Subject: Overhead loader for our machining cells

Hello,

We need an overhead gantry loading manipulator: a two-axis machine that reaches over a machine tool, takes parts from a pick-up place beside it and lowers them in from above. At present an operator lifts each part in by hand. We would take 60 a year.

It carries 30 kg, gripper included. A hard lift or an emergency stop can put 450 N on the gripper flange, downward or along the travel. We need 2.2 m of working travel along the machine, and the flange must work anywhere from 1,860 to 2,140 mm above the floor. Speeds are at least 1.4 m/s along and 0.7 m/s up and down, with 2.5 m/s² of acceleration. It must return to a taught position within 0.5 mm and hold its load when power fails.

The machine tool and the pick-up place stand side by side and take up 2.6 m, which the loader must leave free. The loader's bay is 4.5 m long, 750 mm deep and 4 m high. The floor is 250 mm of concrete, level within 3 mm. The site hoist lifts 250 kg. Coolant mist and fine chips are in the air all day.

Our gripper bolts on with four M8 on 100 × 44 mm and two 6 mm dowels 78 mm apart. Close to it we need 6 bar air in 8 mm tube and a 5-pin 24 V signal connection. The drives may draw 2 kW at 220 V. The controls stand in a separate cabinet, and the cell is fenced.

You are a welding and machining shop without moulds or press tools, so please design for that. Two fitters will put each loader up on site.

Regards,
Cell planning

## Design

**What moves, and how hard**

The payload is 30 kg. I estimate the vertical slide at 24 kg and the carriage with both drives at 50 kg, so 54 kg moves vertically and 104 kg along the beam. The vertical drive holds 54 × 9.81 = 530 N all the time. The worst side load is the 450 N emergency stop with the flange at its lowest, far below its guides.

**Two columns, bolted to the beam**

One column with a cantilevered beam would free one side of the machine. With the carriage 2.4 m out, its 1,020 N would bend the beam chosen below by FL³/3EI = 2.6 mm. Resting on two columns 3,440 mm apart, the same beam sags FL³/48EI = 0.5 mm, so I use two.

A welded portal would need no joints, but columns and beam together weigh about 530 kg by estimate, and the hoist lifts 250. The columns (about 195 kg each) and the beam (about 140 kg with its fittings) therefore go up separately.

The beam is an extruded 6063 box, 180 high, 100 deep and 3,800 long, with I about 26 × 10⁶ mm⁴ after its slots. It is closed because the ram hangs 165 mm in front of its centre and twists it. The slots take trays, sensors and seats without drilling.

Each column is a 175 × 175 × 6 tube in S235. A 2.5 m/s² stop puts 130 N on each column at 2.45 m, which sways it 0.16 mm as a free cantilever. A 100 × 6 tube would sway 0.9 mm, more than the placing tolerance.

**Joints that line themselves up**

Welded columns are never quite straight. After welding, each cap and upright is milled 2 mm deep in one set-up, square within 0.05. Twelve M14 screws pull the beam's plates onto these faces, through 20 mm holes that let things shift. The beam thus lines up the columns, and only then is the floor drilled for the anchors.

Each foot stands on four hollow M36 × 2 jacks, with the M20 anchors passing through them, bonded 170 mm deep. The jacks have about 2 mm of travel one way and 1.5 mm the other, which just covers this floor.

**Guides that live with chips**

Ball carriages would be stiffer, but fine chips can get into their ball tracks. I choose hardened 90° vee rails with grooved rollers on sealed bearings, and an oiled felt wiper on each vee. Felt pinions fed by drip oilers wet the racks.

Eight 58 mm rollers carry everything, four on the beam and four on the ram. The rollers on the rack sides sit in concentric bushes and set the position. The others have 1 mm eccentrics that take out the play.

The worst roller is an upper one on the beam, in an emergency stop at 15 m/s² with the ram down. The flange load tips the carriage round the rack by 450 N × 0.73 m, and ram and carriage add about 120 N m: over the 442 mm wheelbase that is 1.0 kN. Half the 1,020 N of weight and 0.4 kN of tooth thrust bring it to 1.9 kN. Two 6002 bearings carry 5.7 kN static.

**Lengths follow from the strokes**

The ram is 1,000 mm long: 485 of carriage plate, 355 of stroke, and 80 for a stop with its buffer at each end. The beam adds up the same way, with 110 for a stop with its shock absorber at each end: 510 + 3,070 + 220 = 3,800. Limit sensors trip 316 mm before the X absorbers and 22 mm before the Z buffers, which leaves 2,438 and 311 mm to work in.

The ram is a 130 × 66 extrusion with the tool lines inside. Under the 450 N side load its end bends about 0.05 mm.

**Rack drives from opposite sides of one plate**

A 32 mm ball screw over 3.6 m whirls at about 300 rpm. Even with 32 mm of lead that is 0.16 m/s, so a screw is out. Racks have no such limit. Each is cut into the heel of a vee rail, so guide and drive share one part.

The carriage is a 28 mm plate of 6061. The beam's rails run behind it and the ram's in front. Each pinion reaches through the plate to its rack, so the X motor stands in front and the Z motor behind. Depth over everything is 672 mm.

Both axes use a 1 kW, 3.2 N m, 3,000 rpm servo and a 50 mm pinion.

- X, 5:1: 3.2 × 5 × 0.94 / 0.025 = 602 N rated and 1.57 m/s. The rotor adds about 12 kg, so the need is 116 × 2.5 = 290 N.
- Z, 10:1: 1,203 N rated and 0.785 m/s. The rotor now counts as about 50 kg, so the need is 530 + 104 × 2.5 = 790 N. With 5:1 the need would be about 700 N against 602 N rated.

A balancing cylinder would relieve the Z motor, but holding takes only 44% of its rating, so I leave it out. The 8 N m spring brake holds 8 × 10 / 0.025 = 3.2 kN, six times the hanging weight.

At the Z drive's 3.6 kN peak, the tooth load is 3.84 kN, 55 mm ahead of the front gearbox bearing. With 36 mm between bearings, that one takes 3.84 × 91 / 36 = 9.7 kN, so the output runs on 32006 taper rollers. The 22 mm shaft sees about 120 MPa of bending at its shoulder, before the keyway's notch. A notch factor of 3 makes it 360 MPa, to be checked against the maker's shaft steel. Slotted gearbox plates and push screws set the mesh.

**Making sixty a year**

Column plates are laser-cut and welded. Plates and blocks in 6061 are milled, and round parts turned. The pinions are hobbed and case-hardened. Beam and ram are extruded with spare stock on the rail face, then milled so that the rail seats lie in one plane, because an extrusion's twist would overload the roller bearings. The ram is anodised. The beam stays bare, being longer than our tank. Rails, racks, gearboxes, motors, chains, shock absorbers, sensors and oilers are bought. The shop needs no moulds or press tools: profiles come from an extruder, and bent plates are folded on standard tools.

**Lines to a moving tool**

Six lines run in the X chain: two motor cables, two encoder cables, a signal trunk and the air hose. Its 95 mm radius is 9.5 times the thickest cable. A second chain, 64 mm in radius, takes air and tool signals into the ram, down its cavity and out to two connectors centred 100 mm above the flange.

**Putting it up and servicing it**

1. Fit the rails on the beam at the works. The rack lies on a milled shoulder; the plain rail is clocked parallel to it.
2. Stand the columns, clamp the beam on, level it and set the anchors. The soles reach only 0.24 m to each side, so a loose column tips at 195 × 9.81 × 0.24 / 2.4 = 190 N of push near its top. Two adjustable props to each column, at right angles, hold it until the anchors have set, and are eased as the beam lines it up. They grip the tube 2 m up and are bolted to the floor 1.2 m out, where a 500 N shove loads one with 500 × 2.4 / 2 × 2.33 / 1.2 = 1.2 kN. The four props are sent with the loader, though the model lacks them; they and their floor bolts are rated for 3 kN.
3. Run the carriage on from the beam's end, then fit the beam stops.
4. Lower the ram in and fit its bottom stop.
5. Add the drives, trays, chains and cables.

Before the Z drive comes off, an M12 bolt through the carriage plate parks the ram.

**Check against the brief**

- Payload 30 kg: met on drive force and brake.
- 450 N on the flange: met in normal lifts, 30 × (9.81 + 2.5) = 369 N, and in stops that the Z drive makes; not yet shown for X. X emergency stops follow a ramp of 15 m/s²; the drive's full peak would give 1,806 / 116 = 15.6. The ramp uses up all 450 N, and X's resistor braking after a power failure isn't worked out: before release both must be kept below 15 m/s², overshoot included. Z may stop at no more than 450 / 30 − 9.81 = 5.2 m/s², so all its stops follow a ramp of 4 m/s², which gives 30 × (9.81 + 4) = 414 N. Stopping from full speed in the 22 mm behind a Z limit sensor would take 14 m/s² and put about 715 N on the gripper. The control therefore slows Z to 0.35 m/s over the last 100 mm before the sensor, and the ramp then needs 0.35² / 8 = 15 mm. If power fails in a fast descent, the brake alone would stop Z at (3,200 − 530) / 104 = 26 m/s², about 1.1 kN on the gripper. A 2 kVA uninterruptible supply in the cabinet therefore keeps the Z drive, its brake and the stop relay live for the 0.785 / 4 = 0.2 s of the ramp, and until the brake has closed; the brake's delay has to be tested. Missed in three failures: if the Z drive itself fails in a fast descent, the brake closes at once with that 1.1 kN; if the control fails to slow Z, the ram meets its buffers at √(0.785² − 8 × 0.022) = 0.66 m/s, and half of their 40 mm stops it at 0.66² / 0.04 = 11 m/s² on average and, as rubber stiffens, at least 22 at the peak, about 950 N on the gripper; and a full-speed crash into an X absorber puts about 740 N on the gripper. All three stay open: the buyer must be asked whether the gripper bears these loads. If not, Z needs a brake of (530 + 104 × 5.2) × 0.025 / 10 = 2.7 N m at most and absorbers with 0.66² / 10.4 = 42 mm of stroke, and X 1.57² / 30 = 82 mm.
- Working travel 2.2 m: met, 2.44 m.
- Flange from 1,860 to 2,140 mm: met, 1,847 to 2,158.
- Speeds and acceleration: met, 1.57 and 0.785 m/s, within rated force.
- Return within 0.5 mm: to be tested. Tooth play of 0.12 mm and gearbox play of 0.04 mm are known parts. Heat is another: 1.2 m of aluminium grows 0.28 mm in 10 °C, so the test must span the hall's temperatures.
- Load held without power: met, 3.2 kN of brake against 530 N.
- 2 kW at 220 V: met. With both axes accelerating at full speed they need 290 × 1.57 + 790 × 0.785 = 1.1 kW, which leaves 0.9 kW for losses.
- Gripper pattern, air and signals: met, four M8 on 100 × 44 mm, 6 mm dowel holes at 78 mm, an 8 mm coupling for 10 bar and a 5-pin 24 V socket.
- Machine and pick-up place, 2.6 m together: met, 2.92 m between base plates.
- Bay: met. Length is about 4.0 m with the chain loop at its furthest and about 4.3 m while the carriage is run on, depth 672 mm, height 3.18 m with the ram at the top of its stroke, and about 3.7 m while the ram is lowered in. The props reach outside the bay until the anchors have set; that this floor is free for them has to be agreed.
- Floor within 3 mm: met for the floor alone. The jacks' 3.5 mm leaves 0.5 mm for a difference in height between the columns; beyond that the soles need shims. The floor's 250 mm of concrete is enough for the anchors, which need 170 + 2 × 22 = 214 mm.
- Hoist 250 kg: met by estimate; the lifts are to be weighed. Erection by two fitters is to be tested.
- Mist and chips: to be tested. The vees are wiped and oiled but have no covers. The parts list must still state the sealing of motors, sensors and plugs.

The stops are a last resort. The limit sensors must stop the X drive first, at 3.9 m/s², and a drive that loses power brakes its motor through resistors. In case that fails, a full-speed X crash brings about 140 J, more than a pair of rubber buffers should be trusted with, and the drive's peak adds 1,806 × 0.05 = 90 J. One M33 shock absorber at each end of the beam, with 50 mm of stroke, is rated for 310 J. It slows the carriage at 143 / (116 × 0.05), about 25 m/s² on average.

design.py (build123d, millimetres) builds the pieces and their assembly, and ends with product, the parts list, where each made piece names the folder of its shop programs. Its other words: bodies: what moves as one, the first standing still; joins: how the copies of a body hold; joints: a tree, each at 0 in the pose drawn; stops: copies that meet at the end of a range; loops: pins that close a linkage; couples: gears, screws, belts and cables; cables: drawn only; order: each copy with the way it comes from, and how far; show: about six seconds of the product at work; stands: false if it is held, hung or bolted down; mounted: what a wall, door or bench holds; carries: the load of its use; yearly: how many are made in a year; spec: the ratings, loads, sizes and flows of such a product; drives: what moves each axis; tools: tool points with their payload; tolerances: datums, sizes and fits that matter, by piece. Part 1 of 4:

FILE: design.py
"""Two-axis overhead gantry loader, 30 kg: rack drives and vee rollers on an aluminium beam.

The beam runs along +y and the ram hangs on its +x side. The axes keep their trade names: X along the beam, Z upward.
"""

import math
from functools import cache

from build123d import *


# Standard fasteners. Cap screws are class 12.9; every thread on the carriage, ram, rails and stops takes medium threadlocker.
PITCH = {3: 0.5, 4: 0.7, 5: 0.8, 6: 1, 8: 1.25, 12: 1.75, 14: 2}  # ISO 261, coarse
TAP_DRILL = {3: 2.5, 4: 3.3, 5: 4.2, 6: 5, 8: 6.8, 12: 10.2, 14: 12}
BLIND = {3: (8, 10), 4: (10, 12.5), 5: (12, 14.5), 6: (14, 17), 8: (18, 22)}  # depth of the thread and of its hole
CLEAR = {3: 3.4, 4: 4.5, 5: 5.5, 6: 6.6, 8: 9}  # ISO 273, medium
CAP_HEAD = {3: (5.5, 2.5), 4: (7, 3), 5: (8.5, 4), 6: (10, 5), 8: (13, 6), 14: (21, 12)}  # ISO 4762: head, key
HEAD_BORE = 11  # DIN 974 counterbore for M6
SUNK_HEAD = {5: (11.2, 3), 8: (17.92, 5)}  # ISO 10642: head, key
LEAD_IN = 0.5
EDGE_BREAK, CORNER_R = 0.5, 2  # on cut edges and corners that a hand or a cable meets

# Beam and ram profiles
BEAM_L, BEAM_H, BEAM_D, BEAM_UNDERSIDE = 3800, 180, 100, 2395
BEAM_Z = BEAM_UNDERSIDE + BEAM_H / 2
BEAM_CAVITY, BEAM_CORNER, BEAM_CORNER_D, BEAM_BOSS_R = (148, 70), (72, 33), 15, 16
RAM_L, RAM_W, RAM_D, RAM_Y, TOOL_Z = 1000, 130, 66, 962, 2105
RAM_CAVITY = [(51, 6), (42, 6), (28, 19)]  # one quarter
BEAM_WALL, RAM_WALL = (BEAM_D - BEAM_CAVITY[1]) / 2, RAM_D / 2 - RAM_CAVITY[-1][1]
TOOL_PATTERN = (100, 44)  # four M8 in the ram's faced end take the gripper
TOOL_DOWEL, TOOL_DOWEL_SPAN = (6, 12), 78  # two H7 holes in the front row locate it, one way round only
PARK_BOLT, PARK_HOLE_D, PARK_AT = 12, 13, -150  # for service, an M12 x 70 screwed through the carriage plate holds the ram
SLOT_PITCH, SLOT_MOUTH, SLOT_LIP, SLOT_W, SLOT_DEPTH = 26, 6.2, 3, 14, 9.2  # profile slot 6
NUT_T, NUT_NOSE, SLOT_HEAD_DEPTH = 5, 1, 8  # screws run right through their slot nuts and stop short of the slot's floor

# Columns
COLUMN_W, COLUMN_R, COLUMN_X = 175, 15, -92.5
COLUMN_WALL = 6
BASE, ANCHOR_PATTERN, BASE_CORNER_R = (620, 520, 25), (510, 410), 10
CAP, CAP_FRONT = (225, 360, 25), 40
CAP_X = CAP_FRONT - CAP[0] / 2
COLUMN_Y = (CAP[1] / 2, BEAM_L - CAP[1] / 2)
SEAT, BACK_PLATE = (CAP[1], 80, 25), (CAP[1], 176, 25)
CAP_CUT, CAP_CUT_ROOM = 2, 5  # cap and upright are milled square to each other after welding: depth, and room beside the beam's plates
JACK_SOLE, JACK_GAP = (68, 8), 2  # a jack's sole spreads its anchor's pull on the floor; the gap above it lets it level both ways
BASE_Z = JACK_SOLE[1] + JACK_GAP
BASE_TOP, CAP_TOP = BASE_Z + BASE[2], BEAM_UNDERSIDE - SEAT[2] + CAP_CUT
COLUMN_L = CAP_TOP - CAP[2] - BASE_TOP
UPRIGHT = (CAP[1], BEAM_UNDERSIDE + BEAM_H - CAP_TOP, CAP[2])
UPRIGHT_X = -BEAM_D / 2 - BACK_PLATE[2] - UPRIGHT[2] + CAP_CUT
CAP_SEAT_W, UPRIGHT_SEAT_H = CAP_FRONT + SEAT[1] / 2 + CAP_CUT_ROOM, BEAM_H + CAP_CUT_ROOM
FOOT_REACH, FOOT_H, FOOT_SLOPE, FOOT_T, FOOT_BEND_R = 200, 465, 45, 6, 8
FOOT_GUSSET, CAP_GUSSET, GUSSET_T, GUSSET_LAND, GUSSET_SNIPE = (110, 320), (85, 125), 12, 4, 10
FOOT_GUSSET_X = (COLUMN_X, 105)
# Twelve M14 at 80 N m draw the beam's plates tight on caps and uprights; sleeves give the screws length to stretch.
SLEEVE, CLAMP_HOLE_D, CLAMP_SPAN, CLAMP_RISE = (15, 30, 55), 20, 304, 94
FOOT_JACK_D, JACK_PITCH, FOOT_JACK_L, FOOT_JACK_RELIEF, FOOT_JACK_FLATS = 36, 2, 65, (33, 5), (30, 9)
FOOT_JACK_BORE, ANCHOR_L, ANCHOR_DEPTH = 25, 260, 170  # the 22 mm drill for an M20 bonded anchor passes the jack
ANCHOR_TOP = ANCHOR_L - ANCHOR_DEPTH
LOCK_RING_D, LOCK_RING_T, LOCK_RING_PIN_D, LOCK_RING_PIN_DEPTH, LOCK_RING_PIN_SPAN = 72, 18, 6, 8, 56
CABLE_HOLE_D, CABLE_HOLE_AT = 56, (-138, 48)  # through the cap, from the beam's centre and the column's
PANEL, PANEL_Z, PANEL_PATTERN = (140, 230, 8), 570, (110, 206)  # connector panel on the far column
HAND_HOLE_D, HAND_HOLE_SPAN = 90, 112  # behind the panel; finished leads pass them with their plugs

# Vee rails, racks and pinions (DIN 867, 20 degrees)
MODULE, PINION_TEETH, BACKLASH = 2.5, 20, 0.12
TOOTH_PITCH, PINION_R = math.pi * MODULE, MODULE * PINION_TEETH / 2
RAIL_T, RAIL_VEE, RAIL_CREST, RAIL_HEEL, RACK_LINE = 24, 7, 15, 14, 13.5  # the last three from the row of screws
RAIL_EDGE, RAIL_HEAD_DEPTH, RAIL_TEETH_A_SCREW = 6, 12, 14
RAIL_SHOULDER, RAIL_FOOT, RAIL_HEEL_GAP = 10, 1.5, 0.3  # each rail stands on its foot alone, in a rebate with a shoulder
X_RAIL_SETTING = 0.5  # the beam's lower shoulder stands back, so that the plain rail can be set parallel to the rack
RAIL_DOWEL, RAIL_DOWEL_DEPTH, RAIL_REAM_DEPTH, RAIL_SEAM = (6, 30), 10, 12, 0.5
RAIL_HOLE_D, RAIL_PILOT_D = 7, 5.7  # screw holes to ISO 273, coarse; dowel holes as the rails are sold
RAIL_SCREW_PITCH = RAIL_TEETH_A_SCREW * TOOTH_PITCH
X_RACK_LENGTHS, X_RAIL_LENGTHS, Z_RAIL_LENGTHS = (4, 8, 8, 8, 5), (17, 16), (8,)  # screws in each butted length
X_RAIL_RUN_OUT = 1  # teeth more at each end, which keep the rollers on the vees with an absorber pushed in
X_ROW, Z_ROW = BEAM_H / 2 - RAIL_EDGE, RAM_W / 2 - RAIL_EDGE
PINION_FACE, PINION_L, PINION_HUB_D, PINION_RECESS = 23, 44, 38, (30, 7)
SHAFT_D, KEY, KEYWAY_SHAFT, KEYWAY_HUB = 22, (6, 6, 32), 3.5, 2.8  # DIN 6885 A
END_WASHER = (28, 6)

# Rollers
ROLLER_D, ROLLER_W, ROLLER_RUN_R, ROLLER_ROOT_R = 58, 28, 22, 21
BEARING_BORE, BEARING_D, BEARING_W = 15, 32, 9  # 6002-2RS C3: the tight seat takes up the extra clearance
ROLLER_BORE, ROLLER_RIB_D, ROLLER_RIB_W = 31.98, 28, 4  # the middle of 32 N6
UNDERCUT = (2.5, 0.3, 0.6)  # DIN 509 E: width, depth, radius
STUD_D, STUD_HEAD, STUD_THREAD, STUD_KEY = 14.98, (20, 3), (12, 1.25), 5  # the nut takes 30 N m only: it clamps the inner rings and their spacers
SPACER_D, SPACER_BORE, STAND_OFF_D = 20, 15.2, 30
BUSH_SEAT_D, BUSH_D, BUSH_FLANGE, ECCENTRIC = 22, 21.97, (36, 3), 1
STUD_HEAD_KEY, STUD_PIN, BUSH_KEYWAY = 8, (3, 16), (3.2, 9.5)  # a key in the head turns stud and eccentric as one
NUT_POCKET = (38, 17)

# Carriage; places on it count from the middle of its width and from the beam's centre line
PLATE_W, PLATE_BELOW, PLATE_ABOVE, PLATE_T, PLATE_GAP, CARRIAGE_Y = 510, 225, 260, 28, 3, 850
PLATE_X = BEAM_D / 2 + RAIL_T + PLATE_GAP
RAM_X = PLATE_X + PLATE_T + PLATE_GAP + RAIL_T + RAM_D / 2
RAM_AT = RAM_Y - CARRIAGE_Y
X_WHEELBASE, Z_ROLLER_HEIGHTS = 442, (-190, 195)
X_MESH, Z_MESH = X_ROW - RACK_LINE - PINION_R, RAM_AT - Z_ROW + RACK_LINE + PINION_R
X_DRIVE_AT, X_FELT_AT, X_SHELF_AT = -118, -221, (-219, 191)
Z_DRIVE_AT, Z_SHELF_AT = 197, (-44, 267)
Z_FELT_AT = 118
PINION_HOLE_D = 62
HOSE_HOLE = ((-36, 132), 24)  # place and diameter
SENSOR_HOLES, SENSOR_HOLE_D = [(234, 160), (245, 170)], 9
DISTRIBUTOR_AT, DISTRIBUTOR, DISTRIBUTOR_PITCH = (-119, 190), (112, 30, 18), 22

# Drives
MOUNT, MOUNT_PATTERN, MOUNT_SLOT = (120, 150, 15), (94, 126), 13
PUSH_BLOCK, PUSH_GAP, PUSH_SCREW_SPAN, PUSH_BOLT_SPAN, PUSH_BOLT_Z = (116, 21, 20), 7, 92, 62, 9
DOWEL, DOWEL_SPAN, HEAD_DEPTH = (5, 30), 34, 7
GEARBOX_W, GEARBOX_L, GEARBOX_FLANGE_T, GEARBOX_PILOT, GEARBOX_CIRCLE, ADAPTER_L = 96, 89, 6, 80, 100, 32
GEARBOX_SEAMS = (48, 81)
X_STAGE, Z_STAGE = (1.5, 12, 18), (0.7, 12, 48)  # module, sun and planet teeth: 5:1 and 10:1
STAGE_Z, STAGE_W, PLANET_W, PLANET_PIN_D = 56, 18, 16, 12
GEARBOX_BEARING, GEARBOX_BEARING_Z = (30, 55, 13), 76  # 6006 on the sun
OUTPUT_BEARING, OUTPUT_BEARING_Z = (30, 55, 17), (-11, 25)  # 32006 taper rollers, back to back
GEARBOX_PILOT_L, GEARBOX_NECK, GEARBOX_SEAL = 14, (56, 22), (30, 47, 7)  # the neck reaches into the carriage plate
CLAMP_SCREW_AT = 17
MOTOR_W, MOTOR_FLANGE_T, MOTOR_PILOT, MOTOR_CIRCLE, MOTOR_SHAFT = 110, 12, 95, 130, (19, 35)  # 110 servo flange
X_MOTOR_L, ENCODER_D, ENCODER_L, ENCODER_CAP = 77, 94, 38, (84, 6)
Z_MOTOR_L = X_MOTOR_L + 40  # longer by its brake
MOTOR_BEARING, STATOR = (20, 47, 14), (92, 56, 22, 52)  # 6204; outside, bore, from, to
MOTOR_SHIELD, MOTOR_TIE_PATTERN, SEAM = 18, (60, 100), 0.8
POWER_SOCKET, ENCODER_SOCKET = (70, 55), (58, 22)  # height above the axis; place from the flange and from the body's end
PLUG_RISE, PLUG_REACH = 52, 32

# Stops
STOP_T, STOP_H, STOP_HEAD_BORE, STOP_HEAD_DEPTH, STOP_SCREW_PITCH = 40, 70, 14, 16, 18
X_STOP_SPAN, Z_STOP_SPAN, Z_BUFFER_SPAN = 160, 72, 94
STOP_DOWEL, X_DOWEL_SPAN, Z_DOWEL_SPAN = (8, 20), 3 * SLOT_PITCH, 36  # two dowels a block take the blow in shear
STOP_SLOT = (10, 8.05, 11)  # the second dowel stands in a slot, which takes up the error in their distance
STOP_RELIEF = 0.5  # a beam stop stands in the rebates, this far clear of the face between them
BUFFER_D, BUFFER_H, BUFFER_STUD = 36, 40, 15
ABSORBER, ABSORBER_H, ABSORBER_STROKE, ABSORBER_L = (33, 1.5), 70, 50, 100  # thread; reach before the stop's face, stroke, and body behind the face
BUFFER_Z = RAIL_T + PLATE_GAP + PLATE_T / 2
# Each stroke ends where a shock absorber (X) or a pair of buffers (Z) meets an edge of the carriage plate.
X_RANGE = (STOP_T + ABSORBER_H + PLATE_W / 2 - CARRIAGE_Y, BEAM_L - STOP_T - ABSORBER_H - PLATE_W / 2 - CARRIAGE_Y)
Z_RANGE = (BEAM_Z + PLATE_ABOVE + STOP_T + BUFFER_H - TOOL_Z - RAM_L, BEAM_Z - PLATE_BELOW - STOP_T - BUFFER_H - TOOL_Z)

# Oiling
SHELF, SHELF_LEG, OILER_AT, OILER, OILER_THREAD = (72, 62, 16), (6, 46), 37, (46, 48, 54), (16, 1.5)
AXLE_SEAT_D, AXLE_D, AXLE_L, AXLE_FLANGE, AXLE_SCREW_SPAN = 12, 11.96, 54, (38, 20, 6), 27
FELT_W, AXLE_GROOVE, OIL_HOLE_D = 19, (9, 1.2), 3  # DIN 6799 groove
WIPER, WIPER_GAP, WIPER_SCREW_SPAN, WIPER_HEAD_BORE = (44, 22, 29), 1, 32, 8  # an oiled felt on each vee
WIPER_FELT, WIPER_REACH, WIPER_PRESS = (20, 20), 6, 0.3  # length and depth behind the crest; down the flanks; squeeze
X_WIPER_AT, Z_WIPER_AT = -75, 58

# Drag chains
LINK_PITCH, LINK_H, LINK_PLATE, LINK_PIN_D, LINK_BAR = 60, 50, 4, 18, (28, 4.5, 3)  # bar: width, thickness, inset
LINK_PEG_D, LINK_PEG_AT = 6, 17
LINK_RIBS, LINK_RIB_PITCH, LINK_RIB_L, LINK_RIB_AT = 9, 5, 18, 23
CHAIN_END, CHAIN_END_HOLES, CHAIN_END_BLOCK, CHAIN_END_RECESS = (30, 72), (41, 61), 12, (32, 40, 0.8)
GRIP_BAR_H, GRIP_BAR, RAM_GRIP_BAR = 28, (44, 58), (26, 36)  # strain relief: from and to, counted from the joint
X_CHAIN_W, X_CHAIN_R, X_LINKS, X_CHAIN_X = 115, 95, 33, -212
Z_CHAIN_W, Z_CHAIN_R, Z_LINKS, Z_CHAIN_START = 70, 64, 13, 2307
Z_CHAIN_RISE = 390  # the ram's end above the carriage's
Z_CHAIN_X, Z_CHAIN_Y = RAM_X + (Z_CHAIN_W - CHAIN_END_BLOCK) / 2, RAM_Y - RAM_W / 2 - LINK_H / 2 - 2 * Z_CHAIN_R
X_CHAIN_START = 1590  # the fixed end, at mid-travel
TRAY, TRAY_T, TRAY_START = (1780, 136, 62), 2, 40
TRAY_Z = BEAM_Z + PLATE_ABOVE - 2 * X_CHAIN_R - TRAY_T
TRAY_BRACKET, TRAY_BRACKET_T, TRAY_BRACKET_R, TRAY_BRACKET_AT = (230, 40, 82), 8, 12, (400, 940, 1480)
TRAY_SCREW_SPAN = 60
BRACKET_T, ARM_T = 6, 8
ARM_FLANGE, ARM_PAD_L, ARM_TIP_H, ARM_PATTERN, ARM_TIES = (44, 50), 125, 12, (28, 21), (12, 112)
ARM_AT = (ARM_FLANGE[0] - PLATE_W) / 2
ARM_L = PLATE_X - BRACKET_T - X_CHAIN_X + ARM_PAD_L / 2
TIE_HOLE_D, TIE_HOLE_DROP = 8, 12
HANGER, HANGER_FOOT_W, HANGER_RIB, HANGER_RIB_T, HANGER_SCREWS = (120, 42), 42, (112, 30), 3, (27, 22)
RAM_BRACKET, RAM_BRACKET_LEG, RAM_BRACKET_SPAN = (78, 40, 8), (12, 32), 24

# Sensors, tool connections
SENSOR, SENSOR_SCREW_SPAN, SENSOR_GAP, SENSOR_FROM_END = (34, 18, 18), 10.5, 1, 496  # it senses 2 mm from its +x end
SENSOR_SCREW_AT, SENSOR_SLOT = -10, 6  # oblong holes set the gap
SENSOR_PLATE, SENSOR_PLATE_SPAN, SENSOR_FACE_X = (54, 36, 8), 20, 41  # the rollers pass 7 mm from the face, unseen by it
# A flag is a strip that covers its sensor from the trip point until the buffers are crushed or the absorber is pushed in.
X_FLAG, X_FLAG_AT, X_FLAG_PITCH = (370, 20, 5), -109, 145
FLAG_SPACER = (CLEAR[5], 16, PLATE_X - SENSOR_FACE_X - SENSOR_GAP - X_FLAG[2])
Z_FLAG, Z_FLAG_SPAN, FLAG_LEAD, Z_SENSOR_HEIGHTS = (70, 38, 8), 40, 22, (0, -68)  # bottom limit, top limit
POST, POST_SCREW_SPAN = (64, 18, RAM_X - PLATE_X - PLATE_T - Z_FLAG[1] / 2), 48
SOCKET_PLATE, SOCKET_PLATE_Z, SOCKET_SPAN, SOCKET_SCREW_SPAN = (100, 36, 12), 100, 32, 80  # on the ram's far side
RAM_EXIT = (16, 26)  # the holes behind it: diameter and depth
RAM_ENTRY_D, RAM_ENTRY_FORWARD, RAM_ENTRIES = 10, 13, (56, 70)  # cable and hose holes above the chain's last pin
RAM_GROMMET_L = 30
PORT, POWER_PORT = (16, 1.5), (25, 1.5)  # panel threads of M12 and M23 sockets

# Cables and hoses
POWER_D, SIGNAL_D, TOOL_CABLE_D, HOSE_D, THIN_D = 10, 7, 6, 8, 4
CABLE_BEND, BUNDLE_PITCH = 3.2, 13  # least radius in diameters; spacing in the cap's hole
HOLDER_COUNT, HOLDER_PITCH, HOLDER_DROP = 5, 600, 6
STRAP_W, STRAP_T, STRAP_ARCH = 14, 2.4, 8
X_POWER_LANE, X_FEEDBACK_LANE, TRUNK_LANE, AIR_LANE, Z_POWER_LANE, Z_FEEDBACK_LANE = 39, 27, 15, 2, -16, -32  # across the X chain
Z_LANE, HOSE_LAYER, TOOL_CABLE_LAYER = RAM_X + RAM_ENTRY_FORWARD - Z_CHAIN_X, 6, -5  # across and up in the Z chain
X_LINES = ((0, -X_POWER_LANE, POWER_D), (0, -X_FEEDBACK_LANE, SIGNAL_D), (0, -TRUNK_LANE, SIGNAL_D),
           (0, -AIR_LANE, HOSE_D), (0, -Z_POWER_LANE, POWER_D), (0, -Z_FEEDBACK_LANE, SIGNAL_D))
Z_LINES = ((HOSE_LAYER, Z_LANE, HOSE_D), (TOOL_CABLE_LAYER, Z_LANE, TOOL_CABLE_D))


# Frames and patterns

def frame(origin, up, along):
    return Location(Plane(origin, x_dir=along, z_dir=up))


def pair(span):
    return (-span / 2, span / 2)


def row(count, pitch):
    return [(k - (count - 1) / 2) * pitch for k in range(count)]


def four(along, across):
    return [(x, y) for x in pair(along) for y in pair(across)]


def corners(circle):
    return four(circle / math.sqrt(2), circle / math.sqrt(2))


def spots(places, points, z=0):
    """A place at each point, at height z, in each of the frames."""
    return [place * Pos(x, y, z) for place in places for x, y in points]


def flat(places):
    return [(round(p.position.X, 3), round(p.position.Y, 3)) for p in places]


def front(x, y, turn=0):
    """A frame on the carriage plate's ram side, z away from the plate."""
    return Pos(x, y, PLATE_T) * Rot(0, 0, turn)


def back(x, y, turn=0):
    """A frame on the carriage plate's beam side, z away from the plate."""
    return Pos(x, y, 0) * Rot(0, 180, 0) * Rot(0, 0, turn)


def rail_joints(lengths):
    """Where the lengths of a rail begin and end."""
    return [(sum(lengths[:k]) - sum(lengths) / 2) * RAIL_SCREW_PITCH for k in range(len(lengths) + 1)]


def rail_screws(lengths):
    return [(x, 0) for x in row(sum(lengths), RAIL_SCREW_PITCH)]


def rail_pilots(lengths):
    """Each length comes with a pilot hole near either end."""
    ends, inset = rail_joints(lengths), RAIL_SCREW_PITCH / 4
    return [(x, 0) for start, end in zip(ends, ends[1:]) for x in (start + inset, end - inset)]


def rail_dowels(lengths):
    """One dowel at the inner end of each length: it takes a rack's thrust, and keeps the joint of the beam's plain rail in line."""
    pilots = rail_pilots(lengths)
    return [min(both, key=lambda pilot: round(abs(pilot[0]))) for both in zip(pilots[::2], pilots[1::2])]


X, Y, Z = Vector(1, 0, 0), Vector(0, 1, 0), Vector(0, 0, 1)
HERE, FLIP = [Location()], Rot(180, 0, 0)
COLUMNS = [Pos(0, y, 0) for y in COLUMN_Y]
BEAM = frame((0, BEAM_L / 2, BEAM_Z), X, Y)  # profiles: x along them, z toward their rails
RAM = frame((RAM_X, RAM_Y, TOOL_Z + RAM_L / 2), -X, Z)
CARRIAGE = frame((PLATE_X, CARRIAGE_Y, BEAM_Z), X, Y)

ANCHOR_HOLES = four(*ANCHOR_PATTERN)
SEAT_CLAMPS, BACK_CLAMPS = [(x, 0) for x in pair(CLAMP_SPAN)], four(CLAMP_SPAN, CLAMP_RISE)
SEAT_SCREWS = [(x, y) for x in row(3, 110) for y in pair(SLOT_PITCH)]
BACK_SCREWS = [(x, y) for x in row(3, 110) for y in pair(4 * SLOT_PITCH)]
CAP_CLAMPS, CAP_HOLE = [(-CAP_X, y) for y in pair(CLAMP_SPAN)], (CABLE_HOLE_AT[0] - CAP_X, CABLE_HOLE_AT[1])
UPRIGHT_CLAMPS = [(x, BEAM_Z - CAP_TOP - UPRIGHT[1] / 2 + y) for x, y in BACK_CLAMPS]
STRAP_TAP, STRAP_EYES = frame((0, UPRIGHT[1] / 2, UPRIGHT[2] / 2), Y, X), [(0, 0), (-SLOT_PITCH / 2 - UPRIGHT_X - UPRIGHT[2] / 2, 0)]
LOCK_RING_PINS = [(x, 0) for x in pair(LOCK_RING_PIN_SPAN)]
X_RAIL_SEATS = [Rot(0, 0, a) * Pos(0, X_ROW, BEAM_D / 2) for a in (0, 180)]  # the rack's first
Z_RAIL_SEATS = [Rot(0, 0, a) * Pos(0, Z_ROW, RAM_D / 2) for a in (180, 0)]
X_RAIL_TAPS, Z_RAIL_TAPS = spots(X_RAIL_SEATS, rail_screws(X_RAIL_LENGTHS), -RAIL_FOOT), spots(Z_RAIL_SEATS, rail_screws(Z_RAIL_LENGTHS), -RAIL_FOOT)
X_RAIL_PINS = spots(X_RAIL_SEATS[:1], rail_dowels(X_RACK_LENGTHS), -RAIL_FOOT) + spots(X_RAIL_SEATS[1:], rail_dowels(X_RAIL_LENGTHS), -RAIL_FOOT)
Z_RAIL_PINS = spots(Z_RAIL_SEATS[:1], rail_dowels(Z_RAIL_LENGTHS), -RAIL_FOOT)
X_STOPS = [Rot(0, 0, a) * Pos((STOP_T - BEAM_L) / 2, 0, BEAM_D / 2) for a in (0, 180)]
Z_STOPS = [Rot(0, 0, a) * Pos((STOP_T - RAM_L) / 2, 0, RAM_D / 2) for a in (0, 180)]
X_STOP_SCREWS, Z_STOP_SCREWS = four(STOP_SCREW_PITCH, X_STOP_SPAN), four(STOP_SCREW_PITCH, Z_STOP_SPAN)
X_ABSORBER = frame((STOP_T / 2, 0, BUFFER_Z), X, Y)
Z_BUFFERS = [frame((STOP_T / 2, y, BUFFER_Z), X, Y) for y in pair(Z_BUFFER_SPAN)]
X_STOP_DOWELS, Z_STOP_DOWELS = [(0, y) for y in pair(X_DOWEL_SPAN)], [(0, y) for y in pair(Z_DOWEL_SPAN)]
X_STOP_TAPS, X_STOP_PINS = spots(X_STOPS, X_STOP_SCREWS, -RAIL_FOOT), spots(X_STOPS, X_STOP_DOWELS)
Z_STOP_TAPS, Z_STOP_PINS = spots(Z_STOPS, Z_STOP_SCREWS), spots(Z_STOPS, Z_STOP_DOWELS)
PARK_HOLE = Pos(BEAM_Z + PARK_AT - TOOL_Z - RAM_L / 2, 0, RAM_D / 2)
TOOL_PINS = [frame((-RAM_L / 2, y, -TOOL_PATTERN[1] / 2), -X, Y) for y in pair(TOOL_DOWEL_SPAN)]
TOOL_TAPS = [frame((-RAM_L / 2, y, z), -X, Y) for y, z in four(*TOOL_PATTERN)]
RAM_CHAIN_AT = Z_CHAIN_START + Z_CHAIN_RISE - TOOL_Z - RAM_L / 2
RAM_ENTRY_HOLES = [frame((RAM_CHAIN_AT + h, -RAM_W / 2, -RAM_ENTRY_FORWARD), -Y, X) for h in RAM_ENTRIES]
SOCKET_PLATE_SEAT = frame((SOCKET_PLATE_Z - RAM_L / 2, RAM_W / 2, 0), Y, X)
TOOL_PORTS, SOCKET_PLATE_SCREWS = [(x, 0) for x in pair(SOCKET_SPAN)], [(x, 0) for x in pair(SOCKET_SCREW_SPAN)]
RAM_EXIT_HOLES = spots([SOCKET_PLATE_SEAT], TOOL_PORTS)

ROLLER_SEATS = [back(x, y) for x, y in four(X_WHEELBASE, 2 * (X_ROW + RAIL_CREST + ROLLER_RUN_R))]
ROLLER_SEATS += [front(RAM_AT + x, y, 90) for x in pair(2 * (Z_ROW + RAIL_CREST + ROLLER_RUN_R)) for y in Z_ROLLER_HEIGHTS]
ROLLER_MID = PLATE_GAP + RAIL_T / 2
BEARING_Z = (ROLLER_MID - ROLLER_RIB_W / 2 - BEARING_W, ROLLER_MID + ROLLER_RIB_W / 2)
DATUM_ROLLERS, SET_ROLLERS = (2, 4, 5, 6), (1, 3, 7, 8)  # those on the racks fix mesh and squareness; the others take out the play
BUSH_SEATS = [s * Pos(ECCENTRIC if n in SET_ROLLERS else 0, 0, -PLATE_T) * FLIP for n, s in enumerate(ROLLER_SEATS, 1)]
WIPER_SEATS = [back(X_WIPER_AT, 0, a) * Pos(0, X_ROW + RAIL_CREST) for a in (0, 180)]  # on the crest, y away from it
WIPER_SEATS += [front(RAM_AT, Z_WIPER_AT, a) * Pos(0, Z_ROW + RAIL_CREST) for a in (90, -90)]
WIPER_SCREWS = [(x, WIPER_GAP + WIPER[1] / 2) for x in pair(WIPER_SCREW_SPAN)]
DRIVE_SEATS = [front(X_DRIVE_AT, X_MESH), back(Z_MESH, Z_DRIVE_AT, -90)]  # y toward the rack
FELT_SEATS = [front(X_FELT_AT, X_MESH), back(Z_MESH, Z_FELT_AT, -90)]
SHELF_SEATS = [s * frame((0, 0, 0), -Y, Z) for s in (front(*X_SHELF_AT), back(*Z_SHELF_AT))]
PUSH_SEATS = [s * Pos(0, -MOUNT[1] / 2 - PUSH_GAP - PUSH_BLOCK[1] / 2) for s in DRIVE_SEATS]
ARM_SEAT = back(ARM_AT, PLATE_ABOVE - ARM_FLANGE[1] / 2)
CHAIN_END_MID = sum(CHAIN_END_HOLES) / 2
HANGER_SEAT = front(Z_CHAIN_Y - LINK_H / 2 - HANGER_FOOT_W / 2 - CARRIAGE_Y, Z_CHAIN_START + CHAIN_END_MID - BEAM_Z)
POST_SEATS = [front(RAM_AT + RAM_W / 2 + Z_FLAG[2] + SENSOR_GAP + SENSOR[0] / 2 - SENSOR_SCREW_AT, y, -90) for y in Z_SENSOR_HEIGHTS]
X_FLAG_SEAT = back(0, X_FLAG_AT)
X_FLAG_SCREWS, Z_FLAG_SCREWS = [(x, 0) for x in row(3, X_FLAG_PITCH)], [(x, 0) for x in pair(Z_FLAG_SPAN)]
DISTRIBUTOR_SEAT = back(*DISTRIBUTOR_AT)
MOUNT_SCREWS, GEARBOX_SCREWS, MOTOR_SCREWS = four(*MOUNT_PATTERN), corners(GEARBOX_CIRCLE), corners(MOTOR_CIRCLE)
PUSH_SCREWS, DOWELS = [(x, 0) for x in pair(PUSH_SCREW_SPAN)], [(x, 0) for x in pair(DOWEL_SPAN)]
PUSH_BOLTS = [frame((x, -PUSH_BLOCK[1] / 2, PUSH_BOLT_Z), -Y, X) for x in pair(PUSH_BOLT_SPAN)]
DOWEL_DEPTH = DOWEL[1] - PUSH_BLOCK[2] + 2
AXLE_SCREWS = [(0, y) for y in pair(AXLE_SCREW_SPAN)]
SHELF_SCREWS = [frame((SHELF_LEG[0], 18, z), X, Y) for z in (23, 38)]
ARM_SCREWS = four(*ARM_PATTERN)
HANGER_FOOT_SCREWS = [(HANGER_FOOT_W / 2 - HANGER_SCREWS[0], y) for y in pair(HANGER_SCREWS[1])]
POST_SCREWS, SENSOR_SCREWS = [(x, 0) for x in pair(POST_SCREW_SPAN)], [(SENSOR_SCREW_AT, y) for y in pair(SENSOR_SCREW_SPAN)]
ON_POST = Rot(0, 0, -90) * Pos(-SENSOR_SCREW_AT, 0, POST[2])  # facing the ram's flags
SENSOR_AT = (SENSOR_PLATE[0] - SENSOR[0]) / 2 - SENSOR_SCREW_AT
SENSOR_PLATE_X = SENSOR_FACE_X - SENSOR[0] / 2 - SENSOR_AT
SENSOR_PLATE_SCREWS = [(-SLOT_PITCH / 2 - SENSOR_PLATE_X, y) for y in pair(SENSOR_PLATE_SPAN)]
SENSOR_PLATE_TAPS = [(SENSOR_AT + x, y) for x, y in SENSOR_SCREWS]
DISTRIBUTOR_SCREWS = [(x, 0) for x in pair(DISTRIBUTOR[0] - 12)]
PLATE_TAPS = {
    8: spots(DRIVE_SEATS, MOUNT_SCREWS),
    6: spots(PUSH_SEATS, PUSH_SCREWS) + spots([HANGER_SEAT], HANGER_FOOT_SCREWS) + spots(POST_SEATS, POST_SCREWS),
    5: [s * h * Pos(0, 0, -SHELF_LEG[0]) for s in SHELF_SEATS for h in SHELF_SCREWS] + spots([X_FLAG_SEAT], X_FLAG_SCREWS),
    4: spots(FELT_SEATS, AXLE_SCREWS) + spots([DISTRIBUTOR_SEAT], DISTRIBUTOR_SCREWS) + spots(WIPER_SEATS, WIPER_SCREWS),
}
PLATE_EDGE_TAPS = [frame((-PLATE_W / 2, (PLATE_ABOVE - PLATE_BELOW) / 2 + y, PLATE_T / 2), -X, Y) for y in row(3, 217.5)]
CHAIN_END_SPAN = CHAIN_END_HOLES[1] - CHAIN_END_HOLES[0]
PAD_SCREWS = four(X_CHAIN_W - CHAIN_END_BLOCK, CHAIN_END_SPAN)
HANGER_X = PLATE_X + PLATE_T + BRACKET_T + HANGER[0] / 2
HANGER_CHAIN_SCREWS = [(Z_CHAIN_X - HANGER_X + x, y) for x, y in four(Z_CHAIN_W - CHAIN_END_BLOCK, CHAIN_END_SPAN)]
TRAY_SCREWS = [(x, y) for x in TRAY_BRACKET_AT for y in pair(TRAY_SCREW_SPAN)]
TRAY_CHAIN_SCREWS = [(X_CHAIN_START - TRAY_START + x, y) for x in CHAIN_END_HOLES for y in pair(X_CHAIN_W - CHAIN_END_BLOCK)]
TRAY_BRACKET_TAPS = [(-X_CHAIN_X - BEAM_D / 2 + x, 0) for x in pair(TRAY_SCREW_SPAN)]
TRAY_BRACKET_SCREWS = [frame((TRAY_BRACKET_T, 0, TRAY_Z - BEAM_Z - h), X, Y) for h in (SLOT_PITCH, 0)]
RAM_BRACKET_SCREWS = [(RAM_W / 2, y) for y in pair(RAM_BRACKET_SPAN)]
RAM_BRACKET_TAPS = [frame((0, y, Z_CHAIN_W - CHAIN_END_BLOCK - RAM_D / 2), -X, Y) for y in pair(CHAIN_END_SPAN)]
PANEL_SEAT = frame((0, COLUMN_W / 2, PANEL_Z - BASE_TOP), Y, -X)
PANEL_SCREWS, EARTH_SCREW = four(*PANEL_PATTERN), [(0, -PANEL[1] / 2 - 25)]
HAND_HOLES = [(0, y) for y in pair(HAND_HOLE_SPAN)]
POWER_PORTS, AIR_PORT = [(x, HAND_HOLE_SPAN / 2 + 8) for x in pair(48)], [(0, HAND_HOLE_SPAN / 2 - 32)]
SIGNAL_PORTS = [(x, y - HAND_HOLE_SPAN / 2) for count, y in ((3, 10), (2, -20)) for x in row(count, 32)]


# Features that many pieces share

def sink(places, d, depth):
    """Round holes that go in from each place, against its z."""
    with Locations(*places):
        Cylinder(d / 2, depth, align=(Align.CENTER, Align.CENTER, Align.MAX), mode=Mode.SUBTRACT)


def tap(places, size):
    """Blind threads, with the tap drill's hole beyond them."""
    sink(places, size, BLIND[size][0])
    sink(places, TAP_DRILL[size], BLIND[size][1])


def pierce(points, d, thickness):
    sink(spots(HERE, points, thickness), d, thickness)


def ream(places, d, depth):
    """Blind H7 holes for dowels; the drill runs on past the reamer."""
    sink(places, d, depth)
    sink(places, d - 0.2, depth + 2)


def counterbore(points, thickness, depth=HEAD_DEPTH, size=6, head=HEAD_BORE):
    pierce(points, CLEAR[size], thickness)
    sink(spots(HERE, points, thickness), head, depth)


def countersink(points, thickness, size):
    hole, head = CLEAR[size] / 2, SUNK_HEAD[size][0] / 2
    pierce(points, CLEAR[size], thickness)
    with Locations(*spots(HERE, points, thickness)):
        Cone(hole, head, head - hole, align=(Align.CENTER, Align.CENTER, Align.MAX), mode=Mode.SUBTRACT)


def break_edges(piece, axis=Axis.Z):
    """Chamfers all edges of the two faces at the ends of that axis."""
    faces = piece.faces().filter_by(axis).sort_by(axis)
    chamfer(faces[0].edges() + faces[-1].edges(), EDGE_BREAK)


def break_mouths(places, d):
    with Locations(*places):
        Cone(d / 2 - EDGE_BREAK, d / 2 + EDGE_BREAK, 2 * EDGE_BREAK, align=(Align.CENTER, Align.CENTER, Align.MAX), mode=Mode.SUBTRACT)


def seams(length, width, radius, heights):
    """The joint lines round a square housing."""
    with BuildSketch(*[Plane.XY.offset(z) for z in heights]) as sketch:
        Rectangle(length + 2, width + 2)
        RectangleRounded(length - 1, width - 1, radius - 0.5, mode=Mode.SUBTRACT)
    extrude(sketch.sketch, SEAM, mode=Mode.SUBTRACT)


def slab(length, width, thickness, at=(0, 0, 0), mode=Mode.ADD):
    with Locations(at):
        Box(length, width, thickness, align=(Align.CENTER, Align.CENTER, Align.MIN), mode=mode)


def rounds(*steps, mode=Mode.ADD):
    """Cylinders on the z axis: diameter, from, to."""
    for d, start, end in steps:
        with Locations((0, 0, start)):
            Cylinder(d / 2, end - start, align=(Align.CENTER, Align.CENTER, Align.MIN), mode=mode)


def outline(points, plane=Plane.XY):
    """A face through points; a third number rounds that corner."""
    with BuildSketch(plane) as sketch:
        with BuildLine():
            Polyline(*[p[:2] for p in points], close=True)
        make_face()
        for x, y, radius in (p for p in points if len(p) == 3):
            fillet(sketch.vertices().sort_by_distance((x, y))[0], radius)
    return sketch.sketch


def rectangle(length, width, radius=0):
    return [(sx * length / 2, sy * width / 2) + ((radius,) if radius else ()) for sx, sy in ((-1, -1), (1, -1), (1, 1), (-1, 1))]


def plate(points, thickness, z=0):
    extrude(outline(points, Plane.XY.offset(z)), thickness, dir=Z)


def turned(profile):
    """A round body from its half section: radius, z."""
    revolve(outline(profile, Plane.XZ), Axis.Z)


def ring_profile(bore, d, height, edge=0.3):
    a, b = bore / 2, d / 2
    return [(a + edge, 0), (b - edge, 0), (b, edge), (b, height - edge), (b - edge, height), (a + edge, height), (a, height - edge), (a, edge)]


def hexagon(flats, z):
    with BuildSketch(Plane.XY.offset(z)) as sketch:
        RegularPolygon(flats / 2, 6, major_radius=False)
    return sketch.sketch


def spanner_flats(across, start, height, reach=40):
    for x in pair(across + reach):
        slab(reach, 2 * reach, height, (x, 0, start), Mode.SUBTRACT)


def polar(radius, degrees):
    return (radius * math.cos(math.radians(degrees)), radius * math.sin(math.radians(degrees)))


def gear(module, teeth, backlash, z, addendum=1, dedendum=1.25, turn=0):
    """The outline of a 20 degree involute gear, with a tooth on +x."""
    r = module * teeth / 2
    base, root, tip = r * math.cos(math.radians(20)), r - dedendum * module, r + addendum * module
    involute = lambda radius: math.tan(math.acos(base / radius)) - math.acos(base / radius)
    half = lambda radius: math.degrees((math.pi * module / 2 - backlash) / (2 * r) + involute(r) - involute(radius))
    low = max(base, root)
    with BuildSketch(Plane.XY.offset(z)) as sketch:
        with BuildLine():
            edges = []
            for at in (turn + 360 * k / teeth for k in range(teeth)):
                for side in (-1, 1):
                    edges.append(Edge.make_three_point_arc(*[polar(q, at + side * half(q)) for q in (low, (low + tip) / 2, tip)]))
                    if root < base:
                        edges.append(Edge.make_line(polar(root, at + side * half(low)), polar(low, at + side * half(low))))
                edges.append(Edge.make_line(polar(tip, at - half(tip)), polar(tip, at + half(tip))))
                edges.append(Edge.make_line(polar(root, at + half(low)), polar(root, at + 360 / teeth - half(low))))
            add(edges)
        make_face()
    return sketch.sketch


# Columns: welded, then painted

@cache
def make_base_plate():
    with BuildPart() as base:
        plate(rectangle(*BASE[:2], BASE_CORNER_R), BASE[2])
        break_edges(base)
        pierce(ANCHOR_HOLES, FOOT_JACK_D, BASE[2])
    return base.part


@cache
def make_column_tube():
    with BuildPart() as tube:
        with BuildSketch():
            RectangleRounded(COLUMN_W, COLUMN_W, COLUMN_R)
            RectangleRounded(COLUMN_W - 2 * COLUMN_WALL, COLUMN_W - 2 * COLUMN_WALL, COLUMN_R - COLUMN_WALL, mode=Mode.SUBTRACT)
        extrude(amount=COLUMN_L)
    return tube.part


@cache
def make_cable_column_tube():
    with BuildPart() as tube:
        add(make_column_tube())
        sink(spots([PANEL_SEAT], HAND_HOLES), HAND_HOLE_D, COLUMN_WALL)
        sink(spots([PANEL_SEAT], PANEL_SCREWS + EARTH_SCREW), 6, COLUMN_WALL)
    return tube.part


def cheek_outline():
    """From the tube's front face forward; the cheek reaches back to the tube's round corner."""
    tuck = COLUMN_R - math.sqrt(COLUMN_R**2 - (COLUMN_R - FOOT_T + EDGE_BREAK) ** 2)
    top = FOOT_H + (FOOT_REACH + tuck) * math.tan(math.radians(FOOT_SLOPE))
    return [(-tuck, 0), (FOOT_REACH, 0), (FOOT_REACH, FOOT_H, FOOT_BEND_R + FOOT_T), (-tuck, top)]


@cache
def make_foot_cheek():
    with BuildPart() as cheek:
        plate(cheek_outline(), FOOT_T)
        break_edges(cheek)
    return cheek.part


FOOT_SLOPE_L = (FOOT_REACH - FOOT_T * math.sin(math.radians(FOOT_SLOPE))) / math.cos(math.radians(FOOT_SLOPE))


@cache
def make_foot_front():
    run, rise = polar(FOOT_SLOPE_L, FOOT_SLOPE)
    drop, inward = polar(FOOT_T, FOOT_SLOPE)
    knee = FOOT_H - FOOT_T * math.tan(math.radians(90 - FOOT_SLOPE) / 2)
    section = [(0, 0), (0, FOOT_H, FOOT_BEND_R + FOOT_T), (-run, FOOT_H + rise), (-run - inward, FOOT_H + rise - drop), (-FOOT_T, knee, FOOT_BEND_R), (-FOOT_T, 0)]
    with BuildPart() as strip:
        extrude(outline(section, Plane.XZ), COLUMN_W / 2 - FOOT_T, both=True)
        break_edges(strip, Axis.Y)
    return strip.part


def gusset_outline(foot, height, snipe=GUSSET_SNIPE):
    return [(snipe, 0), (foot, 0), (foot, GUSSET_LAND), (GUSSET_LAND, height), (0, height), (0, snipe)]


@cache
def make_foot_gusset():
    with BuildPart() as gusset:
        plate(gusset_outline(*FOOT_GUSSET), GUSSET_T)
        break_edges(gusset)
    return gusset.part


@cache
def make_cap_gusset():
    with BuildPart() as gusset:
        plate(gusset_outline(*CAP_GUSSET), GUSSET_T)
    return gusset.part


def beam_seat(piece, length, width, at):
    """The milled step for one of the beam's plates, with its open edges broken."""
    slab(length, width, CAP_CUT, at, Mode.SUBTRACT)
    seat = piece.faces().filter_by(Axis.Z).sort_by(Axis.Z)[-2]
    chamfer(seat.edges().sort_by_distance((0, 0, 0))[1:], EDGE_BREAK)


@cache
def make_cap_plate():
    with BuildPart() as cap:
        plate(rectangle(*CAP[:2], CORNER_R), CAP[2])
        pierce([CAP_HOLE], CABLE_HOLE_D, CAP[2])  # cable way and vent
        break_edges(cap)
        beam_seat(cap, CAP_SEAT_W, CAP[1], ((CAP[0] - CAP_SEAT_W) / 2, 0, CAP[2] - CAP_CUT))
        pierce(CAP_CLAMPS, CLAMP_HOLE_D, CAP[2])
    return cap.part


@cache
def make_cap_upright():
    with BuildPart() as upright:
        plate(rectangle(*UPRIGHT[:2], CORNER_R), UPRIGHT[2])
        break_edges(upright)
        beam_seat(upright, UPRIGHT[0], UPRIGHT_SEAT_H, (0, (UPRIGHT[1] - UPRIGHT_SEAT_H) / 2, UPRIGHT[2] - CAP_CUT))
        pierce(UPRIGHT_CLAMPS, CLAMP_HOLE_D, UPRIGHT[2])
        tap([STRAP_TAP], 6)  # earth point, kept free of paint
    return upright.part


JACK_THREAD = (JACK_SOLE[1] + FOOT_JACK_RELIEF[1], FOOT_JACK_L - FOOT_JACK_FLATS[1] - (FOOT_JACK_D - FOOT_JACK_RELIEF[0]) / 2)  # from, to


@cache
def make_foot_jack():
    """A hollow levelling screw, from the floor upward: sole, relief, thread and grip."""
    bore, sole, relief, crest = FOOT_JACK_BORE / 2, JACK_SOLE[0] / 2, FOOT_JACK_RELIEF[0] / 2, FOOT_JACK_D / 2
    start, end = JACK_THREAD
    with BuildPart() as jack:
        turned([(bore, 0), (sole - 1, 0), (sole, 1), (sole, JACK_SOLE[1]), (relief, JACK_SOLE[1]), (relief, start), (crest, start), (crest, end),
                (relief, FOOT_JACK_L - FOOT_JACK_FLATS[1]), (relief, FOOT_JACK_L - 1), (relief - 1, FOOT_JACK_L), (bore, FOOT_JACK_L)])
        spanner_flats(FOOT_JACK_FLATS[0], FOOT_JACK_L - FOOT_JACK_FLATS[1], FOOT_JACK_FLATS[1])
    return jack.part


@cache
def make_lock_ring():
    with BuildPart() as ring:
        rounds((LOCK_RING_D, 0, LOCK_RING_T))
        chamfer(ring.edges().filter_by(GeomType.CIRCLE), 2 * LEAD_IN)
        pierce([(0, 0)], FOOT_JACK_D, LOCK_RING_T)
        sink(spots(HERE, LOCK_RING_PINS, LOCK_RING_T), LOCK_RING_PIN_D, LOCK_RING_PIN_DEPTH)  # for a pin spanner
    return ring.part


@cache
def make_clamp_sleeve():
    with BuildPart() as sleeve:
        turned(ring_profile(*SLEEVE, LEAD_IN))
    return sleeve.part


@cache
def make_seat_plate():
    with BuildPart() as seat:
        slab(*SEAT)
        pierce(SEAT_CLAMPS, 14, SEAT[2])
        counterbore(SEAT_SCREWS, SEAT[2], SLOT_HEAD_DEPTH)
    return seat.part


@cache
def make_back_plate():
    with BuildPart() as seat:
        plate(rectangle(*BACK_PLATE[:2], CORNER_R), BACK_PLATE[2])
        break_edges(seat)
        pierce(BACK_CLAMPS, 14, BACK_PLATE[2])
        counterbore(BACK_SCREWS, BACK_PLATE[2], SLOT_HEAD_DEPTH)
    return seat.part


# Beam, ram and what is screwed to them

def slotted_outline(width, depth, slots):
    """A profile's outside, with so many T-slots in each face; the rails' face is the third."""
    half = [(SLOT_MOUTH / 2, 0), (SLOT_MOUTH / 2, SLOT_LIP), (SLOT_W / 2, SLOT_LIP), (SLOT_W / 2, SLOT_DEPTH - 3), (SLOT_W / 2 - 3, SLOT_DEPTH)]
    slot = [(-u, v) for u, v in half] + half[::-1]
    points = []
    for k, (c, s) in enumerate(((1, 0), (0, 1), (-1, 0), (0, -1))):
        length, out = (depth, width / 2) if k % 2 else (width, depth / 2)
        face = [(1 - length / 2, 0)] + [(at + u, v) for at in row(slots[k], SLOT_PITCH) for u, v in slot] + [(length / 2 - 1, 0)]
        points += [(u * c - (v - out) * s, u * s + (v - out) * c) for u, v in face]
    return points


REBATE_W = RAIL_SHOULDER + RAIL_EDGE
BEAM_REBATES = ((1, REBATE_W), (-1, REBATE_W + X_RAIL_SETTING))  # side and width; milled in one set-up with the face between them


def beam_section():
    outside = outline(slotted_outline(BEAM_H, BEAM_D, (5, 2, 5, 2)))
    with BuildSketch() as section:
        add(outside)
        Rectangle(*BEAM_CAVITY, mode=Mode.SUBTRACT)
        with Locations(*four(2 * BEAM_CORNER[0], 2 * BEAM_CORNER[1])):
            Circle(BEAM_BOSS_R)
            Circle(BEAM_CORNER_D / 2, mode=Mode.SUBTRACT)
        add(outside, mode=Mode.INTERSECT)
    return section.sketch


def ram_section():
    half = RAM_CAVITY + [(-x, y) for x, y in RAM_CAVITY[::-1]]
    with BuildSketch() as section:
        add(outline(slotted_outline(RAM_W, RAM_D, (3, 1, 1, 1))))  # the rails' face is solid under the stops' screws
        add(outline(half + [(-x, -y) for x, y in half]), mode=Mode.SUBTRACT)
        with Locations(*four(*TOOL_PATTERN)):
            Circle(TAP_DRILL[8] / 2, mode=Mode.SUBTRACT)
    return section.sketch


def break_seat_edges(profile, depth):
    """Chamfers the outer edge of both rebates."""
    seats = profile.edges().filter_by(Axis.X).filter_by(lambda edge: math.isclose(edge.center().Z, depth / 2 - RAIL_FOOT)).sort_by(Axis.Y)
    chamfer([seats[0], seats[-1]], EDGE_BREAK)


@cache
def make_beam():
    with BuildPart() as beam:
        extrude(Plane.YZ.offset(-BEAM_L / 2) * beam_section(), BEAM_L, dir=X)
        for side, width in BEAM_REBATES:
            slab(BEAM_L, width, RAIL_FOOT, (0, side * (BEAM_H - width) / 2, BEAM_D / 2 - RAIL_FOOT), Mode.SUBTRACT)
        break_seat_edges(beam, BEAM_D)
        break_edges(beam, Axis.X)
        tap(X_RAIL_TAPS, 6)
        sink(X_RAIL_PINS, RAIL_DOWEL[0], RAIL_REAM_DEPTH)
        tap(X_STOP_TAPS, 8)
        sink(X_STOP_PINS, STOP_DOWEL[0], BEAM_WALL)
    return beam.part


RAM_ENTRY_DEPTH = RAM_W / 2 - RAM_CAVITY[-1][0]

@cache
def make_ram():
    with BuildPart() as ram:
        extrude(Plane.YZ.offset(-RAM_L / 2) * ram_section(), RAM_L, dir=X)
        for y in pair(RAM_W - REBATE_W):
            slab(RAM_L, REBATE_W, RAIL_FOOT, (0, y, RAM_D / 2 - RAIL_FOOT), Mode.SUBTRACT)
        break_seat_edges(ram, RAM_D)
        break_edges(ram, Axis.X)
        tap(Z_RAIL_TAPS, 6)
        sink(Z_RAIL_PINS, RAIL_DOWEL[0], RAIL_REAM_DEPTH)
        tap(Z_STOP_TAPS, 8)
        sink(Z_STOP_PINS, STOP_DOWEL[0], RAM_WALL)
        sink(TOOL_TAPS, 8, BLIND[8][0])
        sink(TOOL_PINS, *TOOL_DOWEL)
        sink([PARK_HOLE], PARK_HOLE_D, RAM_WALL)
        for places, d in ((TOOL_TAPS, 8), (TOOL_PINS, TOOL_DOWEL[0]), ([PARK_HOLE], PARK_HOLE_D)):
            break_mouths(places, d)
        sink(RAM_ENTRY_HOLES, RAM_ENTRY_D, RAM_ENTRY_DEPTH)
        sink(RAM_EXIT_HOLES, *RAM_EXIT)
    return ram.part


def rail_teeth(lengths, run_out=0):
    return sum(lengths) * RAIL_TEETH_A_SCREW + 2 * run_out


@cache
def make_rail(lengths, toothed, run_out=0, dowelled=True):
    """Vee guideway, bought hardened and ground; the toothed one has the rack on its heel.

    Only vee and teeth are hard, so that the pilot holes can be reamed at assembly.
    """
    teeth = rail_teeth(lengths, run_out)
    length = teeth * TOOTH_PITCH  # a matched set of lengths is drawn as one bar with its joint lines
    heel = RACK_LINE + MODULE if toothed else RAIL_HEEL
    toe = RAIL_CREST - RAIL_VEE
    section = [(-heel, RAIL_HEEL_GAP), (-RAIL_SHOULDER, RAIL_HEEL_GAP), (-RAIL_SHOULDER, LEAD_IN - RAIL_FOOT), (LEAD_IN - RAIL_SHOULDER, -RAIL_FOOT),
               (toe - RAIL_FOOT, -RAIL_FOOT), (RAIL_CREST, RAIL_VEE), (RAIL_CREST, RAIL_T - RAIL_VEE), (toe, RAIL_T), (-heel, RAIL_T)]
    with BuildPart() as rail:
        extrude(outline(section, Plane.YZ.offset(-length / 2)), length, dir=X)
        for x in rail_joints(lengths)[1:-1]:
            slab(RAIL_SEAM, 2 * heel, RAIL_SEAM, (x, 0, RAIL_T - RAIL_SEAM), Mode.SUBTRACT)
        screws = spots(HERE, rail_screws(lengths), RAIL_T)
        sink(screws, RAIL_HOLE_D, RAIL_T + RAIL_FOOT)
        sink(screws, HEAD_BORE, RAIL_HEAD_DEPTH)
        sink(spots(HERE, rail_pilots(lengths), RAIL_T), RAIL_PILOT_D, RAIL_T + RAIL_FOOT)
        if dowelled:
            sink(spots(HERE, rail_dowels(lengths), RAIL_T), RAIL_DOWEL[0], RAIL_T + RAIL_FOOT)
        if toothed:
            flank = [(TOOTH_PITCH / 4 - h * math.tan(math.radians(20)), h) for h in (-1.1 * MODULE, 1.25 * MODULE)]
            with BuildSketch():
                with Locations(*[(x, -RACK_LINE) for x in row(teeth + 1, TOOTH_PITCH)]):
                    Polygon(*flank, *[(-x, y) for x, y in flank[::-1]], align=None)
            extrude(amount=RAIL_T, mode=Mode.SUBTRACT)
    return rail.part


STOP_CHANNEL = (BEAM_H - 2 * REBATE_W + 2 * STOP_RELIEF, RAIL_FOOT + STOP_RELIEF)


def hole_and_slot(dowels):
    """The seats of a stop's two dowels, in its underside."""
    hole, slot = dowels
    ream(spots([FLIP], [hole]), STOP_DOWEL[0], STOP_DOWEL[1] / 2)
    with BuildSketch(Plane(FLIP)) as sketch:
        with Locations(slot):
            SlotOverall(*STOP_SLOT[:2], rotation=90)
    extrude(sketch.sketch, STOP_SLOT[2], dir=Z, mode=Mode.SUBTRACT)


@cache
def make_beam_stop():
    screws = spots(HERE, X_STOP_SCREWS, STOP_H)
    with BuildPart() as stop:
        slab(STOP_T, BEAM_H, STOP_H + RAIL_FOOT, (0, 0, -RAIL_FOOT))
        slab(STOP_T, *STOP_CHANNEL, (0, 0, -RAIL_FOOT), Mode.SUBTRACT)
        sink(screws, CLEAR[8], STOP_H + RAIL_FOOT)
        sink(screws, STOP_HEAD_BORE, STOP_HEAD_DEPTH)
        hole_and_slot(X_STOP_DOWELS)
        sink([X_ABSORBER], ABSORBER[0], STOP_T)
    return stop.part


@cache
def make_ram_stop():
    with BuildPart() as stop:
        slab(STOP_T, RAM_W, STOP_H)
        counterbore(Z_STOP_SCREWS, STOP_H, STOP_HEAD_DEPTH, 8, STOP_HEAD_BORE)
        hole_and_slot(Z_STOP_DOWELS)
        tap(Z_BUFFERS, 8)
    return stop.part


@cache
def make_buffer():
    r = BUFFER_D / 2
    with BuildPart() as buffer:
        with BuildSketch(Plane.XZ):
            with BuildLine():
                Polyline((4, BUFFER_H), (0, BUFFER_H), (0, 0), (r, 0), (r, 3))
                RadiusArc((r, 3), (8, BUFFER_H - 3), -75)
                RadiusArc((8, BUFFER_H - 3), (4, BUFFER_H), -5)
            make_face()
        revolve(axis=Axis.Z)
        rounds((8, -BUFFER_STUD, 0))
    return buffer.part


@cache
def make_shock_absorber():  # drawn at full reach, with its lock nut against the stop
    button = ABSORBER_H - 8
    with BuildPart() as absorber:
        rounds((ABSORBER[0], -ABSORBER_L, 0), (30, 0, button - ABSORBER_STROKE), (12, button - ABSORBER_STROKE, button), (25, button, ABSORBER_H))
        extrude(hexagon(41, 0), 8)
    return absorber.part


@cache
def make_socket_plate():
    with BuildPart() as cover:
        slab(*SOCKET_PLATE)
        pierce(TOOL_PORTS, PORT[0], SOCKET_PLATE[2])
        counterbore(SOCKET_PLATE_SCREWS, SOCKET_PLATE[2], SLOT_HEAD_DEPTH)
    return cover.part


# Carriage and rollers

@cache
def make_carriage_plate():
    with BuildPart() as carriage:
        slab(PLATE_W, PLATE_ABOVE + PLATE_BELOW, PLATE_T, (0, (PLATE_ABOVE - PLATE_BELOW) / 2, 0))
        fillet(carriage.edges().filter_by(Axis.Z), CORNER_R)
        sink(BUSH_SEATS, *NUT_POCKET)
        sink(DRIVE_SEATS, PINION_HOLE_D, PLATE_T)
        break_edges(carriage)
        sink(BUSH_SEATS, BUSH_SEAT_D, PLATE_T)
        sink(FELT_SEATS, AXLE_SEAT_D, PLATE_T)
        pierce(HOSE_HOLE[:1], HOSE_HOLE[1], PLATE_T)
        pierce(SENSOR_HOLES, SENSOR_HOLE_D, PLATE_T)
        pierce([(RAM_AT, PARK_AT)], PARK_BOLT, PLATE_T)
        sink(spots(PUSH_SEATS, DOWELS), DOWEL[0], DOWEL_DEPTH)
        sink(spots([ARM_SEAT], ARM_SCREWS), 6, PLATE_T)
        for size, places in PLATE_TAPS.items():
            tap(places, size)
        tap(PLATE_EDGE_TAPS, 5)
    return carriage.part


def roller_groove():
    """One flank of the groove from its root outward: radius, distance from the middle. It touches the rail's vee only."""
    crest = RAIL_T / 2 - RAIL_VEE + 0.02
    return [(r, crest + r - ROLLER_RUN_R) for r in (ROLLER_ROOT_R, ROLLER_D / 2)]


def seat_undercut():
    """From the bearing seat round to the rib: radius, distance from the middle."""
    (width, depth, radius), bore, shoulder = UNDERCUT, ROLLER_BORE / 2, ROLLER_RIB_W / 2
    return [(bore, shoulder + width), (bore + depth, shoulder + width - depth / math.tan(math.radians(15))), (bore + depth, shoulder, radius)]
